Subject: Single-acting compact cylinder for carton stops

We build case packers and need a compact pneumatic cylinder to work the carton stops. Air pulls the rod in. When the air is shut off or lost, the rod must go out by itself and stay out. We expect to take 3,000 a year.

The stroke is 50 mm, within 1 mm. At 6 bar we need a pull of at least 180 N over the whole stroke. At the end of the outward stroke 3 N must be left, in any attitude, for the friction of the stop, which runs in its own guides. Supply can reach 10 bar, and we proof test at 15 bar. The air is filtered and unoiled. The machines run at -10 to +60 °C in cardboard dust, up to 30 strokes a minute, and we want five million strokes before an overhaul.

It must fit our ISO 21287 places: 89 mm long over the body, with the rod end 6 mm out when retracted. Either end takes four M5 screws on a 26 mm square, or four M4 socket screws pass right through with their heads sunk. The rear face has a centring recess 9 mm across and 2.1 mm deep. The rod has an M6 female thread, 10 mm usable, and flats for a 9 mm spanner. Air fittings are M5. The body must stay within 42 mm square and the whole cylinder under 300 g.

Our reed switches are 6.3 mm wide and 3.2 mm high, with inner edges rounded to 1 mm. They must slide in from an end, clamp anywhere along the stroke and not stand proud.

The maker should be a usual pneumatics firm, with machining, moulding, casting and sheet-metal work in house or close by, and regular suppliers of profiles, seals, springs and surface treatment.

---

**How large a piston**

The pull sets the bore. The rod takes an M6 thread inside and a 9 mm spanner outside, so I make it 10 mm. Air then works only on the ring round the rod. With a 20 mm bore that ring is π/4 × (20² − 10²) = 236 mm², or 141 N at 6 bar, which is too little before any loss. A 25 mm bore gives 412 mm² and 247 N. A 32 mm bore would cut into the mounting passages: on a 26 mm square their 5.5 mm holes come within 15.6 mm of the axis. So the bore is 25 mm.

From 247 N I take the return force at full retraction and an allowance of 20 N for seal friction. To keep 180 N, the return may take up to 47 N. At the other end it must beat the seals' drag and still leave 3 N. A reservoir of trapped air could push the rod out, but it leaks down, and then the stop fails just when the supply has failed. A coil spring behind the piston doesn't depend on air.

**Finding room for the spring**

The body may be only 39 mm longer than the stroke. I spend it as 23 mm on two caps, 3 mm on their spigots, 1 mm on pads in front of the piston, 11.2 mm on the piston and 0.8 mm on a bumper standing proud of the rear cap. That is all 39, and no length is left for a compressed spring. It has to lie inside the other pieces.

I therefore make the rear of the piston a cup with a seat 6.9 mm deep, and sink a 12 mm pocket into the rear cap. With the 0.8 mm at the bumper, the spring has 19.7 mm when the rod is in. A flat-backed piston would leave 12.8 mm, less than the spring's solid length.

The spring is 1.15 mm wire, 19.5 mm outside, with ten active coils and a free length of 107 mm. Its rate is 81,500 × 1.15⁴ / (8 × 18.35³ × 10) = 0.29 N/mm. It is 69.7 mm long with the rod out, giving 10.8 N, and gives 25 N with the rod in. Solid, it is 12 × 1.15 = 13.8 mm, so 5.9 mm stays free, or 5.1 mm with the bumper fully pressed. Wire of 1.3 mm would push harder, but the same turns would be 15.6 mm solid and leave 4.1 mm, less than the 5.5 mm I want free. Cycling springs should keep 1.5 times that by EN 13906-1, about 8.3 mm, so wire and coils must be reworked before release.

The price is stress. At 25.2 N the wire sees 8 × 25.2 × 18.35 / (π × 1.15³) × 1.08, about 840 MPa, on every stroke. For five million strokes it has to be shot peened; by my estimate it has no fatigue margin without that. A spring this slender also buckles, so an aluminium guide 16.8 mm across and 18 mm long stands inside it on the piston. Guide and cap pocket together hold about 28 of its 69.7 mm.

**Body and caps**

A barrel with one closed end would save four screws and a seal. But the bore would have to be honed to a blind bottom and the spring's pocket cut at the far end of it. I choose an open barrel, 66 mm long, between two caps. It is a 37.5 mm square extrusion in 6063-T6, which brings the outline and both switch slots with it. It is sawn, faced, bored, tapped, honed and anodised.

The slots are 6.5 mm wide behind a 5.3 mm mouth. They leave 1.95 mm of wall to the bore. At 15 bar the hoop stress there is 1.5 × 12.5 / 1.95, about 10 MPa. Troughs 6.6 mm wide and 4.5 mm deep in the caps let the switch slide in from an end.

The caps are milled from 6063-T6 and anodised. At 3,000 of each a year I see no case for casting tools, and spigot, seal groove and bush seat can be cut in one set-up. Each cap has four M2.5 × 16 screws, set inside the corner holes and clear of the port. A closed pocket round the screw head would leave a 0.2 mm skin at the cap's edge, so the pockets run out through it. The air acts out to the O-ring groove at 27.6 mm, which puts 520 N on the front cap at 10 bar, or 130 N a screw. Tightened to 0.4 N m, each screw holds about 0.4 / (0.2 × 0.0025) = 800 N.

The front cap's 13 mm is fully used: a 0.8 mm mouth, a 3.4 mm groove for the rod seal and its wiper, a 0.8 mm shoulder and an 8 mm bush. The port is drilled from the side and meets a 2 mm airway that enters the bore outside the piston's pads. Notches in the pads let the air past, so the whole face is fed at the start. The rear port breaks into the spring's pocket and stays open as a vent.

**A piston built from slices**

The bought seal hooks behind a flange, and the magnet for the switch and the guide band are rings that need a shoulder on both sides. So the piston is two turned halves in 6061-T6. The front disc carries the seal. The rear cup carries magnet and band, which the disc then traps. Both halves and the spring guide are centred on a 7 mm shank of the rod, and one M6 locking nut clamps the stack against the rod's shoulder. A small O-ring between the halves shuts the leak along the shank.

The rod is turned in 420 stainless steel, ground and hard chromed for the seal and the dust. Air at 10 bar pulls 412 N through the nut, 25 MPa in the 4.6 mm thread relief. The nut's own preload at 4 N m is about 3.3 kN, or 200 MPa, and governs.

The piston metal is 24 mm across, 0.5 mm a side off the bore. Bush and acetal band carry the rod. With the rod out they are close together: from the bush's front edge to the middle of the band is 17 mm, and to the rod's tip 61 mm. A side load at the tip comes back about 4.6 times on the bush and 3.6 times on the band. The stop's own guides are needed.

The inward stroke ends on a moulded polyurethane ring, snapped into the rear cap. At 10 bar it takes 412 − 25 = 387 N on 69 mm², or 5.6 MPa.

Seals, bush, band, magnet, O-rings, screws and nut are bought, and their seats follow the suppliers' sizes.

**Putting it together**

The seal goes on the front half, and band and magnet on the rear half. Front half, O-ring, rear half, guide and nut follow each other onto the rod's tail. The greased piston enters the barrel from the front, so that the seal's lip trails. The front cap, with bush, rod seal and O-ring fitted, slides over the rod and is screwed down. The spring goes in from behind, then the rear cap with its bumper and O-ring is held against about 11 N and screwed down.

**Check against the brief**

- Stroke 50 ± 1 mm: met at 50 mm on light contact. If the bumper gives, metal stops the piston within another 0.8 mm. The other 0.2 mm must cover the tolerances of barrel, caps and piston, still to be added up.
- Pull of 180 N at 6 bar: met, 247 − 25 − 20 = 202 N at the worst end, with friction as assumed.
- 3 N left at the end of the outward stroke: to be tested. I estimate 5 to 6 N of drag and piston weight against 10.8 N, so about 5 N is left. This is the tightest balance in the design, and side load eats into it. The spring's force tolerance and the side load allowed must be settled before release.
- 10 bar supply, 15 bar proof: met by calculation for barrel (10 MPa against a yield of about 170 MPa) and screws (195 N each at 15 bar against 800 N). The thinnest wall under pressure is 0.45 mm, between a cap's trough and its O-ring groove. That lip is only 0.75 mm high and sees about 12 MPa in bending at 15 bar.
- Unoiled air, dust, -10 to +60 °C: greased for life, with a wiper and polyurethane and NBR seals; to be tested. The open vent draws in dust on every outward stroke and needs a filter, which isn't in the model yet.
- Five million strokes at 30 a minute: to be tested, with the spring the piece to watch. Its wire and coils must first be reworked for more clearance, and its fatigue margin as peened worked out.
- Length 89 mm, rod 6 mm out, M5 and M4 mounting, recess, M6 rod thread 12 mm deep, 9 mm flats and M5 ports: met, the rod's 6 mm on light contact. With the bumper fully pressed it stands 5.2 mm out; whether that will do has to be asked of the buyer.
- Within 42 mm square: met at 37.5 mm. Under 300 g: met, about 260 g.
- Switches: 6.3 × 3.2 mm goes into 6.5 × 3.3 mm under a 1 mm lip, so they slide in and lie below the surface, met if the profile's tolerance keeps that 0.1 mm of height. The lips pass both ends of the magnet's path; clamping there has to be checked on the switch's drawing. The magnet's field at the slot, about 8 mT by estimate, is to be tested.

Nothing stops the rod from turning, so a spanner must hold the flats while the stop is screwed on. The rod also runs out when air fails, as asked, and the machine has to guard that pinch.

design.py (build123d, millimetres) builds the pieces and their assembly, and ends with product, the parts list, where each made piece names the folder of its shop programs. Its other words: bodies: what moves as one, the first standing still; joins: how the copies of a body hold; joints: a tree, each at 0 in the pose drawn; flexible: thin and springy; stops: copies that meet at the end of a range; springs: their two ends; order: each copy with the way it comes from, and how far; show: about six seconds of the product at work; stands: false if it is held, hung or bolted down; mounted: what a wall, door or bench holds; yearly: how many are made in a year; spec: the ratings, loads, sizes and flows of such a product.

FILE: design.py
"""Compact single-acting air cylinder, bore 25, stroke 50: a spring holds the rod out, air pulls it in."""
import math

from build123d import *


BORE = 25
STROKE = 50
BODY = 37.5  # square
LENGTH = 89  # ISO 21287: 39 + stroke
CORNER_R = 5
EDGE = 0.3  # broken edges, and the seams beside the barrel
PLAY = 0.04  # off the rod, in the piston and in the bush, where the chrome takes half of it (f7)
POINT = 140  # drills' point angle

# Mounting, ISO 21287: M5 from either end, or M4 socket screws right through
MOUNT_SQUARE = 26
MOUNT_THREAD = 5
MOUNT_SINK_D = 7.5
MOUNT_SINK_DEPTH = 4.5  # takes an M4 socket head
PASSAGE_D = 5.5  # through the barrel's corners
RECESS_D, RECESS_DEPTH = 9, 2.1  # ISO 21287 centring recess in the rear face

# Sensor slots: a T-slot for 6 mm switches in each side of the barrel; they slide in through open troughs in the caps
SLOT_DEPTH = 4.3
SLOT_MOUTH = 5.3
SLOT_WIDTH, SLOT_LIP = 6.5, 1  # behind the mouth
TROUGH_WIDTH, TROUGH_DEPTH, TROUGH_R = 6.6, 4.5, 1
SLOT_R = 0.4  # at the slots' mouths and floors

# Caps
CAP = 11.5
SPIGOT_D, SPIGOT = BORE - 0.08, 1.5
CAP_HEIGHT = CAP + SPIGOT
CORD = 1  # of all O-rings
GLAND_WIDTH, GLAND_DEPTH = 1.3, 0.75  # of all O-ring grooves: a quarter squeezed
PORT_THREAD, PORT_CORE, PORT_SINK = 5, 4.2, 5.4  # M5 x 0.8 air port
PORT_FROM_END = 6.5
PORT_TAPPED, PORT_DRILLED = 6, 9.5  # the rear port, the vent, runs into the spring's seat
AIRWAY_D, AIRWAY_OFFSET = 2, 10.5  # from the front port into the bore, outside the seal's pads

# Cap screws, ISO 4762 M2.5 x 16, tightened to 0.4 N m
SCREW_D, SCREW_CORE, SCREW_CLEAR = 2.5, 2.05, 2.9
SCREW_HEAD_D, SCREW_HEAD, SCREW_KEY, SCREW_SOCKET, SCREW_R = 4.5, 2.5, 2, 1.4, 0.5
SCREW_LENGTH, SCREW_TAPPED, SCREW_DRILLED = 16, 9, 11
SCREW_SPAN_X, SCREW_SPAN_Y = 12, 31.5
POCKET_WIDTH, POCKET_DEPTH = 5.6, 3

# Barrel
BARREL = LENGTH - 2 * CAP
LEAD_IN, LEAD_ANGLE = 0.5, 30  # for the piston seal, which goes in heel first
LEAD_SLOPE = math.tan(math.radians(LEAD_ANGLE))

# Rod and its gland
ROD = 10
ROD_OUT = 6  # retracted
TIP_D, TIP_LENGTH, TIP_CHAMFER = 9.6, 4, 0.5
FLATS, FLATS_TURN = 9, 33  # the rod is free to turn
ROD_THREAD, ROD_CORE, ROD_SINK = 6, 5, 6.4  # M6 x 1: inside at the tip (ISO 21287), outside at the tail
ROD_TAPPED, ROD_DRILLED = 12, 15
SHANK_D, SHANK_LENGTH, TAIL = 7, 9.5, 20  # centres both piston halves and the spring guide
RELIEF_D, RELIEF_WIDTH = 4.6, 1.5
MOUTH_D, MOUTH_LENGTH = 12.6, 0.8
ROD_SEAL_D, ROD_SEAL, ROD_SEAL_GROOVE, LIP_RELIEF = 15, 3, 3.4, 0.35  # the seal, its groove, and how far its lips stand out
BUSH_D, BUSH_LENGTH, BUSH_LEAD = 12, 8, 0.8  # ISO 3547 wrapped bush in an H7 seat with a lead-in
SHOULDER_D = 10.6  # stops the bush short of the seal

# Piston: the front half is a disc with the seal; the rear half is a cup round the spring, with magnet and guide band
PISTON_D = 24
FLANGE_D, FLANGE = 20.5, 1
GROOVE_D, GROOVE, LAND = 18.5, 1.5, 0.8
RING_SEAT_D, RING_SEAT = SHANK_D + 2 * GLAND_DEPTH, GLAND_WIDTH + EDGE
MAGNET_BORE, MAGNET = 22, 2.5  # 8 mT at a switch in the slot
HUB_D, BAND = 21.9, 4  # ISO 10766 guide ring
BAND_PLAY, BAND_SPLIT, BAND_SLANT = 0.06, 1.5, 30  # it bears on the bore before the rod cocks in the bush
END_PLAY, RIM = 0.2, 1.2  # of magnet and band, and the rim behind them
HALF = FLANGE + GROOVE + LAND
HUB = MAGNET + BAND + END_PLAY
CUP = HUB + RIM
LIP_D, LIP, LIP_LENGTH = 25.4, 0.6, 1.8  # the piston seal's free lip, long and thin for little drag
FLANK = 0.75  # its heel stands back from the lip, clear of the bore
STRETCH, WEB = 0.2, 0.8  # a side, on the piston, and its web
PAD_D, PAD_WIDTH, PAD = 18, 2, 1  # its pads end the stroke outward
NOTCHES, NOTCH_WIDTH, NOTCH_DEPTH = 6, 1.5, 0.5  # let the air past the pads
NUT_FLATS, NUT, NUT_COLLAR_D, NUT_HEIGHT = 10, 5.2, 9.4, 7  # ISO 7040 M6, locked by its nylon ring, 4 N m

# Spring, peened, with ground ends: 11 N with the rod out, 25 N with it in; 360 to 840 MPa, 5.9 short of solid
WIRE, SPRING_D, COILS, SPRING_FREE = 1.15, 19.5, 10, 107
SEAT_D, SEAT_FLOOR = 20.3, 1  # its seats in piston and rear cap
BOSS_D, BOSS = 10.8, RECESS_DEPTH + SEAT_FLOOR  # covers the centring recess, inside the spring
GUIDE_D, GUIDE_LENGTH = 16.8, 18  # keeps the spring from buckling
NOSE_D, NOSE = 16, 1.5  # leads the coils onto the guide
SOCKET_D, GUIDE_FLOOR = 15.2, 7.5  # room for the nut and its socket
GUIDE_BORE, PILOT_D, PILOT = 6.2, 7.1, 5.7  # over the rod's thread and its shank

# Bumper: a ring snapped into the rear cap, which the piston's rim meets
BUMPER_D, BUMPER_BORE, BUMPER = 22.9, 20.9, 2.5
BUMPER_SEAT_D = 22.7  # grips it
BEAD_D, BEAD, BEAD_LEAD = 23.5, 0.9, 0.4  # round its foot, with a lead-in
UNDERCUT_D, UNDERCUT = 23.3, 1  # takes the bead, at the seat's floor
BUMPER_PROUD = BARREL - 2 * SPIGOT - PAD - HALF - CUP - STROKE
BUMPER_SEAT = BUMPER - BUMPER_PROUD

# Places along the axis with the rod out; the front face is x = 0
AXIS_Z = BODY / 2
PISTON_FRONT = -CAP_HEIGHT - PAD
PISTON_JOINT = PISTON_FRONT - HALF
ROD_LENGTH = ROD_OUT + STROKE - PISTON_FRONT  # shoulder to tip
SPRING_FOOT = SEAT_FLOOR - LENGTH
SPRING_SEAT = PISTON_JOINT - SEAT_FLOOR
SPRING_FITTED = SPRING_SEAT - SPRING_FOOT

MOUNTS = [(x * MOUNT_SQUARE / 2, y * MOUNT_SQUARE / 2) for x, y in ((1, 1), (-1, 1), (-1, -1), (1, -1))]
SCREWS = [(x * SCREW_SPAN_X / 2, y * SCREW_SPAN_Y / 2) for x, y in ((1, 1), (-1, 1), (-1, -1), (1, -1))]
UP = (Align.CENTER, Align.CENTER, Align.MIN)


def point_length(d):
    return d / 2 / math.tan(math.radians(POINT / 2))


def circles(shape, diameter):
    """The round edges of that size, lowest first."""
    return shape.edges().filter_by(GeomType.CIRCLE).filter_by(lambda edge: abs(2 * edge.radius - diameter) < 0.01).sort_by(Axis.Z)


def blind_hole(core, drilled, thread=0, tapped=0, sink=0):
    """A drilled hole down from z = 0, with its thread and countersink if it has them."""
    with BuildPart() as hole:
        with BuildSketch(Plane.XZ):
            Polygon((0, 0), (0, -drilled - point_length(core)), (core / 2, -drilled), (core / 2, 0), align=None)
            if thread:
                Rectangle(thread / 2, tapped, align=(Align.MIN, Align.MAX))
            if sink:
                Polygon((0, 0), (0, -sink / 2), (sink / 2, 0), align=None)
        revolve(axis=Axis.Z)
    return hole.part


def barrel_section():
    with BuildSketch() as section:
        RectangleRounded(BODY, BODY, CORNER_R)
        with PolarLocations(BODY / 2 - SLOT_DEPTH, 2):
            Rectangle(SLOT_DEPTH - SLOT_LIP, SLOT_WIDTH, align=(Align.MIN, Align.CENTER), mode=Mode.SUBTRACT)
            Rectangle(SLOT_DEPTH, SLOT_MOUTH, align=(Align.MIN, Align.CENTER), mode=Mode.SUBTRACT)
        corners = section.vertices().filter_by(lambda v: abs(v.Y) < SLOT_WIDTH)
        fillet(corners.filter_by(lambda v: abs(v.Y) < SLOT_WIDTH / 2 - 0.01 or abs(v.X) < BODY / 2 - 2 * SLOT_LIP), SLOT_R)
    return section.sketch


def cap_section():
    with BuildSketch() as section:
        RectangleRounded(BODY, BODY, CORNER_R)
        with PolarLocations(BODY / 2, 2):
            RectangleRounded(2 * TROUGH_DEPTH, TROUGH_WIDTH, TROUGH_R, mode=Mode.SUBTRACT)
        fillet(section.vertices().filter_by(lambda v: abs(v.Y) < TROUGH_WIDTH and abs(v.X) > BODY / 2 - 0.01), SLOT_R)
    return section.sketch


def make_barrel():
    with BuildPart() as barrel:
        with BuildSketch():
            RectangleRounded(BODY, BODY, CORNER_R)
        extrude(amount=BARREL)
        chamfer(barrel.edges().filter_by(Plane.XY), EDGE)
        extrude(barrel_section(), BARREL, mode=Mode.INTERSECT)  # the sensor slots
        Hole(BORE / 2)
        wall = barrel.faces().filter_by(GeomType.CYLINDER).sort_by(SortBy.AREA)[-1]
        chamfer(circles(barrel, BORE), LEAD_IN, LEAD_IN * LEAD_SLOPE, reference=wall)
        with Locations(*MOUNTS):
            Hole(PASSAGE_D / 2)
        with Locations(Plane.XY.offset(BARREL), -Plane.XY), Locations(*SCREWS):
            add(blind_hole(SCREW_CORE, SCREW_DRILLED, SCREW_D, SCREW_TAPPED), mode=Mode.SUBTRACT)
    return barrel.part


def plain_cap():
    """What both caps share: outer face on z = 0, spigot up, port toward +y."""
    with BuildPart() as cap:
        with BuildSketch():
            RectangleRounded(BODY, BODY, CORNER_R)
        extrude(amount=CAP)
        chamfer(cap.edges().group_by(Axis.Z)[0], EDGE)
        extrude(cap_section(), CAP, mode=Mode.INTERSECT)  # the sensor troughs
        with Locations((0, 0, CAP - GLAND_DEPTH)):  # O-ring groove, and the spigot inside it
            Cylinder(BORE / 2 + GLAND_WIDTH, GLAND_DEPTH, align=UP, mode=Mode.SUBTRACT)
            Cylinder(SPIGOT_D / 2, GLAND_DEPTH + SPIGOT, align=UP)
        chamfer(cap.edges().group_by(Axis.Z)[-1], EDGE)
        with Locations(-Plane.XY):
            with Locations(*MOUNTS):
                CounterBoreHole(MOUNT_THREAD / 2, MOUNT_SINK_D / 2, MOUNT_SINK_DEPTH)
            with Locations(*SCREWS):
                Hole(SCREW_CLEAR / 2)
        with BuildSketch():  # the screws' pockets run out through the edge
            with GridLocations(SCREW_SPAN_X, BODY, 2, 2):
                SlotCenterToCenter(BODY - SCREW_SPAN_Y, POCKET_WIDTH, rotation=90)
        extrude(amount=POCKET_DEPTH, mode=Mode.SUBTRACT)
        with Locations(Location((0, BODY / 2, PORT_FROM_END), (-90, 0, 0))):
            add(blind_hole(PORT_CORE, PORT_DRILLED, PORT_THREAD, PORT_TAPPED, PORT_SINK), mode=Mode.SUBTRACT)
    return cap.part


def make_front_cap():
    with BuildPart() as cap:
        add(plain_cap())
        with Locations((0, 0, CAP_HEIGHT)):
            CounterBoreHole(SHOULDER_D / 2, BUSH_D / 2, BUSH_LENGTH)
        with Locations((0, 0, CAP_HEIGHT - BUSH_LEAD)):
            Cone(BUSH_D / 2, BUSH_D / 2 + BUSH_LEAD * LEAD_SLOPE, BUSH_LEAD, align=UP, mode=Mode.SUBTRACT)
        Cylinder(MOUTH_D / 2, MOUTH_LENGTH, align=UP, mode=Mode.SUBTRACT)
        with Locations((0, 0, MOUTH_LENGTH)):
            Cylinder(ROD_SEAL_D / 2, ROD_SEAL_GROOVE, align=UP, mode=Mode.SUBTRACT)
        chamfer(circles(cap, MOUTH_D)[0], EDGE)  # the seal is folded in over it
        with Locations((0, AIRWAY_OFFSET, CAP_HEIGHT)):
            add(blind_hole(AIRWAY_D, CAP_HEIGHT - PORT_FROM_END), mode=Mode.SUBTRACT)
    return cap.part


def make_rear_cap():
    with BuildPart() as cap:
        add(plain_cap())
        with Locations((0, 0, CAP_HEIGHT)):
            CounterBoreHole(SEAT_D / 2, BUMPER_SEAT_D / 2, BUMPER_SEAT, CAP_HEIGHT - SEAT_FLOOR)
        with Locations((0, 0, CAP_HEIGHT - BUMPER_SEAT)):
            Cylinder(UNDERCUT_D / 2, UNDERCUT, align=UP, mode=Mode.SUBTRACT)
        Cylinder(BOSS_D / 2, BOSS, align=UP)
        Cylinder(RECESS_D / 2, RECESS_DEPTH, align=UP, mode=Mode.SUBTRACT)
        chamfer(circles(cap, SEAT_D)[-1], EDGE)
    return cap.part


def make_rod():
    """The shoulder lies on z = 0, the tip is up."""
    r, shank, tip, thread = (ROD - PLAY) / 2, (SHANK_D - PLAY) / 2, TIP_D / 2, ROD_THREAD / 2
    neck, relief = ROD_LENGTH - TIP_LENGTH, -SHANK_LENGTH - RELIEF_WIDTH
    with BuildPart() as rod:
        with BuildSketch(Plane.XZ):
            Polygon((0, -TAIL), (RELIEF_D / 2, -TAIL), (thread, -TAIL + thread - RELIEF_D / 2), (thread, relief),
                    (RELIEF_D / 2, relief), (RELIEF_D / 2, -SHANK_LENGTH), (shank - EDGE, -SHANK_LENGTH),
                    (shank, -SHANK_LENGTH + LEAD_IN), (shank, 0), (r, 0), (r, neck - LEAD_IN), (tip, neck),
                    (tip, ROD_LENGTH - TIP_CHAMFER), (tip - TIP_CHAMFER, ROD_LENGTH), (0, ROD_LENGTH), align=None)
        revolve(axis=Axis.Z)
        with BuildSketch(Plane.XY.offset(neck)):
            with PolarLocations(FLATS / 2, 2):
                Rectangle(ROD, ROD, align=(Align.MIN, Align.CENTER))
        extrude(amount=TIP_LENGTH, mode=Mode.SUBTRACT)
        with Locations((0, 0, ROD_LENGTH)):
            add(blind_hole(ROD_CORE, ROD_DRILLED, ROD_THREAD, ROD_TAPPED, ROD_SINK), mode=Mode.SUBTRACT)
    return rod.part


def make_front_piston_half():
    """The face toward the air lies on z = 0; then flange, seal groove and land."""
    with BuildPart() as half:
        Cylinder(FLANGE_D / 2, FLANGE, align=UP)
        chamfer(half.edges().group_by(Axis.Z)[0], EDGE)
        Cylinder(GROOVE_D / 2, HALF, align=UP)
        with Locations((0, 0, HALF - LAND)):
            Cylinder(PISTON_D / 2, LAND, align=UP)
        with Locations((0, 0, HALF)):  # the O-ring's seat, with a lead-in
            CounterBoreHole(SHANK_D / 2, RING_SEAT_D / 2, RING_SEAT)
        chamfer(circles(half, RING_SEAT_D)[-1], EDGE)
        chamfer(circles(half, SHANK_D)[0], EDGE)  # clears the root of the rod's shoulder
    return half.part


def make_rear_piston_half():
    """Its floor lies against the front half, on z = 0."""
    with BuildPart() as half:
        Cylinder(HUB_D / 2, HUB, align=UP)
        chamfer(half.edges().group_by(Axis.Z)[0], EDGE)
        with Locations((0, 0, HUB)):
            Cylinder(PISTON_D / 2, RIM, align=UP)
        with Locations((0, 0, CUP)):  # the spring's seat
            CounterBoreHole(SHANK_D / 2, SEAT_D / 2, CUP - SEAT_FLOOR)
        chamfer(circles(half, SEAT_D)[-1], EDGE)
    return half.part


def make_spring_guide():
    """The nut clamps it against the piston, on z = 0."""
    with BuildPart() as guide:
        Cylinder(GUIDE_D / 2, GUIDE_LENGTH - NOSE, align=UP)
        with Locations((0, 0, GUIDE_LENGTH - NOSE)):
            Cone(GUIDE_D / 2, NOSE_D / 2, NOSE, align=UP)
        with Locations((0, 0, GUIDE_LENGTH)):
            CounterBoreHole(GUIDE_BORE / 2, SOCKET_D / 2, GUIDE_LENGTH - GUIDE_FLOOR)
        Cylinder(PILOT_D / 2, PILOT, align=UP, mode=Mode.SUBTRACT)
    return guide.part


def make_bumper():
    """The face that the piston meets lies on z = 0."""
    with BuildPart() as bumper:
        Cylinder(BUMPER_D / 2, BUMPER, align=UP)
        with Locations((0, 0, BUMPER - BEAD)):
            Cylinder(BEAD_D / 2, BEAD, align=UP)
        chamfer(circles(bumper, BEAD_D)[-1], BEAD_LEAD)
        Hole(BUMPER_BORE / 2)
    return bumper.part


def make_piston_seal():
    """As sold. It hooks behind the flange, whose face is z = 0; lip and pads point up, toward the air.
    Between groove and bore its section is squeezed by 11%, most of it by bending the lip."""
    root, flange, heel = GROOVE_D / 2 - STRETCH, FLANGE_D / 2 - STRETCH, -FLANGE - GROOVE
    lip, web, pad, shoulder = LIP_D / 2, flange + WEB, PAD_D / 2, PAD - NOTCH_DEPTH
    with BuildPart() as seal:
        with BuildSketch(Plane.XZ):
            Polygon((root, -FLANGE), (root, heel), (lip - FLANK, heel), (lip - FLANK, -LIP_LENGTH),  # foot
                    (lip, -EDGE), (lip, 0), (lip - LIP, 0), (lip - LIP - FLANK, -LIP_LENGTH),  # lip
                    (web, -LIP_LENGTH), (web, shoulder), (pad + EDGE, shoulder),  # web
                    (pad, PAD), (pad - PAD_WIDTH, PAD), (pad - PAD_WIDTH - EDGE, 0),  # pads
                    (flange, 0), (flange, -FLANGE), align=None)
        revolve(axis=Axis.Z)
        with BuildSketch(Plane.XY.offset(PAD)):
            with PolarLocations(pad - PAD_WIDTH / 2, NOTCHES, start_angle=90):
                Rectangle(2 * PAD_WIDTH, NOTCH_WIDTH)
        extrude(amount=-NOTCH_DEPTH, mode=Mode.SUBTRACT)
    return seal.part


def make_guide_band():
    """Its middle plane is z = 0."""
    with BuildPart() as band:
        Cylinder((BORE - BAND_PLAY) / 2, BAND)
        Hole(HUB_D / 2)
        chamfer(band.edges().filter_by(GeomType.CIRCLE), EDGE)
        Box(BORE, BAND_SPLIT, 2 * BAND, rotation=(BAND_SLANT, 0, 0), align=(Align.MIN, Align.CENTER, Align.CENTER), mode=Mode.SUBTRACT)
    return band.part


def make_spring():
    with BuildPart() as spring:
        Cylinder(SPRING_D / 2, SPRING_FITTED, align=UP)
        Hole(SPRING_D / 2 - WIRE)
    return spring.part


def make_rod_seal():
    """U-cup with a wiper. The heel is z = 0; the wiper points down through the mouth."""
    # The outer lip is drawn free; inner lip and wiper, under size as sold, are drawn lying on the rod
    rod, wall, top = (ROD - PLAY) / 2, ROD_SEAL_D / 2, ROD_SEAL
    with BuildPart() as seal:
        with BuildSketch(Plane.XZ):
            Polygon((rod + LIP_RELIEF, 0), (rod, -MOUTH_LENGTH), (rod + WEB, -MOUTH_LENGTH), (MOUTH_D / 2, 0),  # wiper
                    (wall, 0), (wall, top / 2), (wall + LIP_RELIEF, top - LIP), (wall, top), (wall - WEB, top),  # outer lip
                    ((rod + wall) / 2, top / 2),
                    (rod + WEB, top), (rod + EDGE, top), (rod, top - LIP), (rod + LIP_RELIEF, top / 2), align=None)  # inner lip
        revolve(axis=Axis.Z)
    return seal.part


def make_rod_bush():
    # Sold 0.03 to 0.07 over size, with a butt joint; drawn shut and at the size that its seat gives it
    with BuildPart() as bush:
        Cylinder(BUSH_D / 2, BUSH_LENGTH, align=UP)
        Hole(ROD / 2)
        chamfer(bush.edges().filter_by(GeomType.CIRCLE), EDGE)
    return bush.part


def make_magnet():
    with BuildPart() as magnet:
        Cylinder(PISTON_D / 2, MAGNET, align=UP)
        Hole(MAGNET_BORE / 2)
    return magnet.part


def o_ring(bore):
    with BuildPart() as ring:
        Torus((bore + CORD) / 2, CORD / 2)
    return ring.part


def make_cap_o_ring():
    return o_ring(BORE)


def make_piston_o_ring():
    return o_ring(SHANK_D)


def make_cap_screw():
    with BuildPart() as screw:
        Cylinder(SCREW_HEAD_D / 2, SCREW_HEAD, align=UP)
        fillet(screw.edges().group_by(Axis.Z)[-1], SCREW_R)
        with Locations((0, 0, -SCREW_LENGTH)):
            Cylinder(SCREW_D / 2, SCREW_LENGTH, align=UP)
        chamfer(screw.edges().group_by(Axis.Z)[0], EDGE)
        with BuildSketch(Plane.XY.offset(SCREW_HEAD)):
            RegularPolygon(SCREW_KEY / 2, 6, major_radius=False)
        extrude(amount=-SCREW_SOCKET, mode=Mode.SUBTRACT)
    return screw.part


def make_piston_nut():
    with BuildPart() as nut:
        with BuildSketch():
            RegularPolygon(NUT_FLATS / 2, 6, major_radius=False)
        extrude(amount=NUT)
        Cylinder(NUT_COLLAR_D / 2, NUT_HEIGHT, align=UP)
        Hole(ROD_THREAD / 2)
    return nut.part


FORWARD, BACKWARD = (90, 90, 0), (90, -90, 0)  # a piece's z along +x or -x, its y up

if __name__ == "__main__":
    screw, cap_ring = make_cap_screw(), make_cap_o_ring()
    assembly = Compound(children=[
        Location((CAP - LENGTH, 0, AXIS_Z), FORWARD) * make_barrel(),  # Barrel-1
        Location((0, 0, AXIS_Z), BACKWARD) * make_front_cap(),  # Front cap-1
        Location((-LENGTH, 0, AXIS_Z), FORWARD) * make_rear_cap(),  # Rear cap-1
        Location((GLAND_DEPTH / 2 - CAP, 0, AXIS_Z), FORWARD) * cap_ring,  # Cap O-ring-1
        Location((CAP - LENGTH - GLAND_DEPTH / 2, 0, AXIS_Z), FORWARD) * cap_ring,  # Cap O-ring-2
        *[Location((x, y, AXIS_Z + z), way) * screw for x, way in ((-POCKET_DEPTH, FORWARD), (POCKET_DEPTH - LENGTH, BACKWARD)) for y, z in SCREWS],  # Cap screw
        Location((-CAP_HEIGHT, 0, AXIS_Z), FORWARD) * make_rod_bush(),  # Rod bush-1
        Location((-MOUTH_LENGTH, 0, AXIS_Z), BACKWARD) * make_rod_seal(),  # Rod seal-1
        Location((PISTON_FRONT, 0, AXIS_Z), (90 - FLATS_TURN, 90, 0)) * make_rod(),  # Rod-1
        Location((PISTON_FRONT, 0, AXIS_Z), BACKWARD) * make_front_piston_half(),  # Front piston half-1
        Location((PISTON_JOINT, 0, AXIS_Z), BACKWARD) * make_rear_piston_half(),  # Rear piston half-1
        Location((PISTON_FRONT, 0, AXIS_Z), FORWARD) * make_piston_seal(),  # Piston seal-1
        Location((PISTON_JOINT + RING_SEAT - GLAND_WIDTH / 2, 0, AXIS_Z), FORWARD) * make_piston_o_ring(),  # Piston O-ring-1
        Location((PISTON_JOINT, 0, AXIS_Z), BACKWARD) * make_magnet(),  # Magnet-1
        Location((PISTON_JOINT - HUB + BAND / 2, 0, AXIS_Z), BACKWARD) * make_guide_band(),  # Guide band-1
        Location((SPRING_SEAT, 0, AXIS_Z), BACKWARD) * make_spring_guide(),  # Spring guide-1
        Location((SPRING_SEAT - GUIDE_FLOOR, 0, AXIS_Z), BACKWARD) * make_piston_nut(),  # Piston nut-1
        Location((CAP_HEIGHT + BUMPER_PROUD - LENGTH, 0, AXIS_Z), BACKWARD) * make_bumper(),  # Bumper-1
        Location((SPRING_FOOT, 0, AXIS_Z), FORWARD) * make_spring(),  # Spring-1
    ])

FRONT, REAR = [1, 0, 0], [-1, 0, 0]
WORKING_BAR, MAX_BAR = 6, 10
RING_AREA = math.pi / 4 * (BORE**2 - ROD**2)
product = {
    "name": "Compact pneumatic cylinder 25 x 50, spring extended",
    "yearly": 3000,
    "pieces": {
        "Barrel": {"folder": "barrel", "material": "aluminium 6063-T6", "finish": "anodised aluminium"},
        "Front cap": {"folder": "front_cap", "material": "aluminium 6063-T6", "finish": "anodised aluminium"},
        "Rear cap": {"folder": "rear_cap", "material": "aluminium 6063-T6", "finish": "anodised aluminium"},
        "Rod": {"folder": "rod", "material": "stainless steel 420", "finish": "chrome"},
        "Front piston half": {"folder": "front_piston_half", "material": "aluminium 6061-T6", "finish": "aluminium"},
        "Rear piston half": {"folder": "rear_piston_half", "material": "aluminium 6061-T6", "finish": "aluminium"},
        "Spring guide": {"folder": "spring_guide", "material": "aluminium 6061-T6", "finish": "anodised aluminium"},
        "Bumper": {"folder": "bumper", "material": "TPU", "finish": "#3446b4 plastic"},
        "Spring": {"folder": "spring", "material": "spring steel", "finish": "zinc steel"},
        "Piston seal": {"bought": "pneumatic piston seal with bumper 25 x 18.5 x 3.5, polyurethane lip ring, 16 bar", "material": "TPU", "finish": "#3446b4 plastic", "grams": 0.5},
        "Guide band": {"bought": "split guide ring ISO 10766 25 x 21.9 x 4, wall 1.50 to 1.53, acetal", "material": "acetal (POM)", "finish": "orange plastic", "grams": 0.6, "flexible": True},
        "Rod seal": {"bought": "pneumatic rod seal with wiper 10 x 15 x 3, polyurethane u-cup, 16 bar", "material": "TPU", "finish": "#3446b4 plastic", "grams": 0.3},
        "Rod bush": {"bought": "wrapped composite bush 10 x 12 x 8", "material": "mild steel strip with sintered bronze and PTFE lining", "finish": "tin-plated steel", "grams": 2.1},
        "Magnet": {"bought": "ring magnet 24 x 22 x 2.5, magnetised along, bonded neodymium, 0.65 T", "material": "magnet NdFeB", "finish": "dark grey plastic", "grams": 1.1},
        "Cap O-ring": {"bought": "ORING 25x1", "material": "rubber NBR"},
        "Piston O-ring": {"bought": "ORING 7x1", "material": "rubber NBR"},
        "Cap screw": {"bought": "ISO4762 M2.5x16", "material": "stainless steel 304", "finish": "stainless steel"},
        "Piston nut": {"bought": "ISO7040 M6", "finish": "zinc steel"},
    },
    "bodies": {
        "housing": ["Barrel-1"],
        "piston": ["Rod-1", "Front piston half-1", "Rear piston half-1", "Piston seal-1", "Piston O-ring-1", "Magnet-1", "Guide band-1", "Spring guide-1", "Piston nut-1"],
    },
    "joins": [["Rod bush-1", "Front cap-1", "press"], ["Bumper-1", "Rear cap-1", "snap"]],
    "joints": [{"name": "stroke", "type": "turn-slide", "on": "housing", "moves": "piston", "at": [0, 0, AXIS_Z], "axis": REAR, "range": {"slide": [0, STROKE]}}],  # nothing keeps the rod from turning
    "stops": [
        {"joint": "stroke.slide", "at": 0, "between": ["Piston seal-1", "Front cap-1"]},
        {"joint": "stroke.slide", "at": STROKE, "between": ["Rear piston half-1", "Bumper-1"]},
    ],
    "springs": [{"copy": "Spring-1", "from": ["housing", [SPRING_FOOT, 0, AXIS_Z]], "to": ["piston", [SPRING_SEAT, 0, AXIS_Z]]}],
    "order": [
        {"put": ["Barrel-1"]},
        {"group": "front half", "steps": [{"put": ["Front piston half-1"]}, {"put": ["Piston seal-1"], "from": FRONT, "travel": 6}]},
        {"group": "rear half", "steps": [{"put": ["Rear piston half-1"]}, {"put": ["Guide band-1"], "from": FRONT, "travel": 9}, {"put": ["Magnet-1"], "from": FRONT, "travel": 6}]},
        {"group": "piston", "steps": [
            {"put": ["Rod-1"]},
            {"put": ["@front half"], "from": REAR, "travel": 24},
            {"put": ["Piston O-ring-1"], "from": REAR, "travel": 20},
            {"put": ["@rear half"], "from": REAR, "travel": 20},
            {"put": ["Spring guide-1"], "from": REAR, "travel": 18},
            {"put": ["Piston nut-1"], "from": REAR, "travel": 12},
        ]},
        {"put": ["@piston"], "from": FRONT, "travel": 30},  # the lip trails; bore, seals, band, rod and spring are greased for life (NLGI 2)
        {"group": "front end", "steps": [
            {"put": ["Front cap-1"]},
            {"put": ["Rod bush-1"], "from": REAR, "travel": 10},
            {"put": ["Rod seal-1"], "from": FRONT, "travel": 8},
            {"put": ["Cap O-ring-1"], "from": REAR, "travel": 5},
        ]},
        {"put": ["@front end"], "from": FRONT, "travel": 72},
        {"put": [f"Cap screw-{n}" for n in range(1, 5)], "from": FRONT, "travel": 22},
        {"put": ["Spring-1"], "from": REAR, "travel": 60},
        {"group": "rear end", "steps": [{"put": ["Rear cap-1"]}, {"put": ["Bumper-1"], "from": FRONT, "travel": 5}, {"put": ["Cap O-ring-2"], "from": FRONT, "travel": 5}]},
        {"put": ["@rear end"], "from": REAR, "travel": 30},
        {"put": [f"Cap screw-{n}" for n in range(5, 9)], "from": REAR, "travel": 22},
    ],
    "stands": False, "mounted": ["Front cap-1"],  # in use it is bolted to its machine by either cap; here by the front one
    "spec": {
        "size": [LENGTH + ROD_OUT + STROKE, BODY, BODY],
        "grams": 260,
        "mates": [["Front cap-1", "holes 26"], ["Rear cap-1", "holes 26"], ["Front cap-1", "M5"], ["Rear cap-1", "M5"], ["Rod-1", "M6"]],
        "work": [
            # Of the air's 247 N on the ring area at 6 bar, spring and seals leave a pull of 201 N or more
            {"drive": "stroke.slide", "by": "fluid", "out": "stroke.slide", "travel": STROKE, "newtons": 201, "rated": round(WORKING_BAR * RING_AREA / 10)},
            {"drive": "stroke.slide", "by": "spring", "out": "stroke.slide", "travel": STROKE, "newtons": 7},  # the return: the least force asked of the spring itself
        ],
        "loads": [{"in": "Barrel-1", "bar": MAX_BAR}, {"on": "Rod-1", "newtons": round(MAX_BAR * RING_AREA / 10), "way": FRONT, "at": [ROD_OUT + STROKE, 0, AXIS_Z]}],
        "flows": [
            {"of": "air", "bar": MAX_BAR, "in": [-PORT_FROM_END, 0, BODY - 1], "out": [PISTON_FRONT + PAD / 2, 0, AXIS_Z - BUSH_D / 2], "bore": 1.5},  # supply
            {"of": "air", "bar": 0, "in": [PORT_FROM_END - LENGTH, 0, BODY - 1], "out": [-LENGTH / 2, 0, AXIS_Z + (SPRING_D + BORE) / 4], "bore": 1.5},  # the rear port stays open as a vent
        ],
    },
    "show": [{"move": {"stroke.slide": end}, "seconds": 1.5} for end in (STROKE, 0, STROKE, 0)],
}
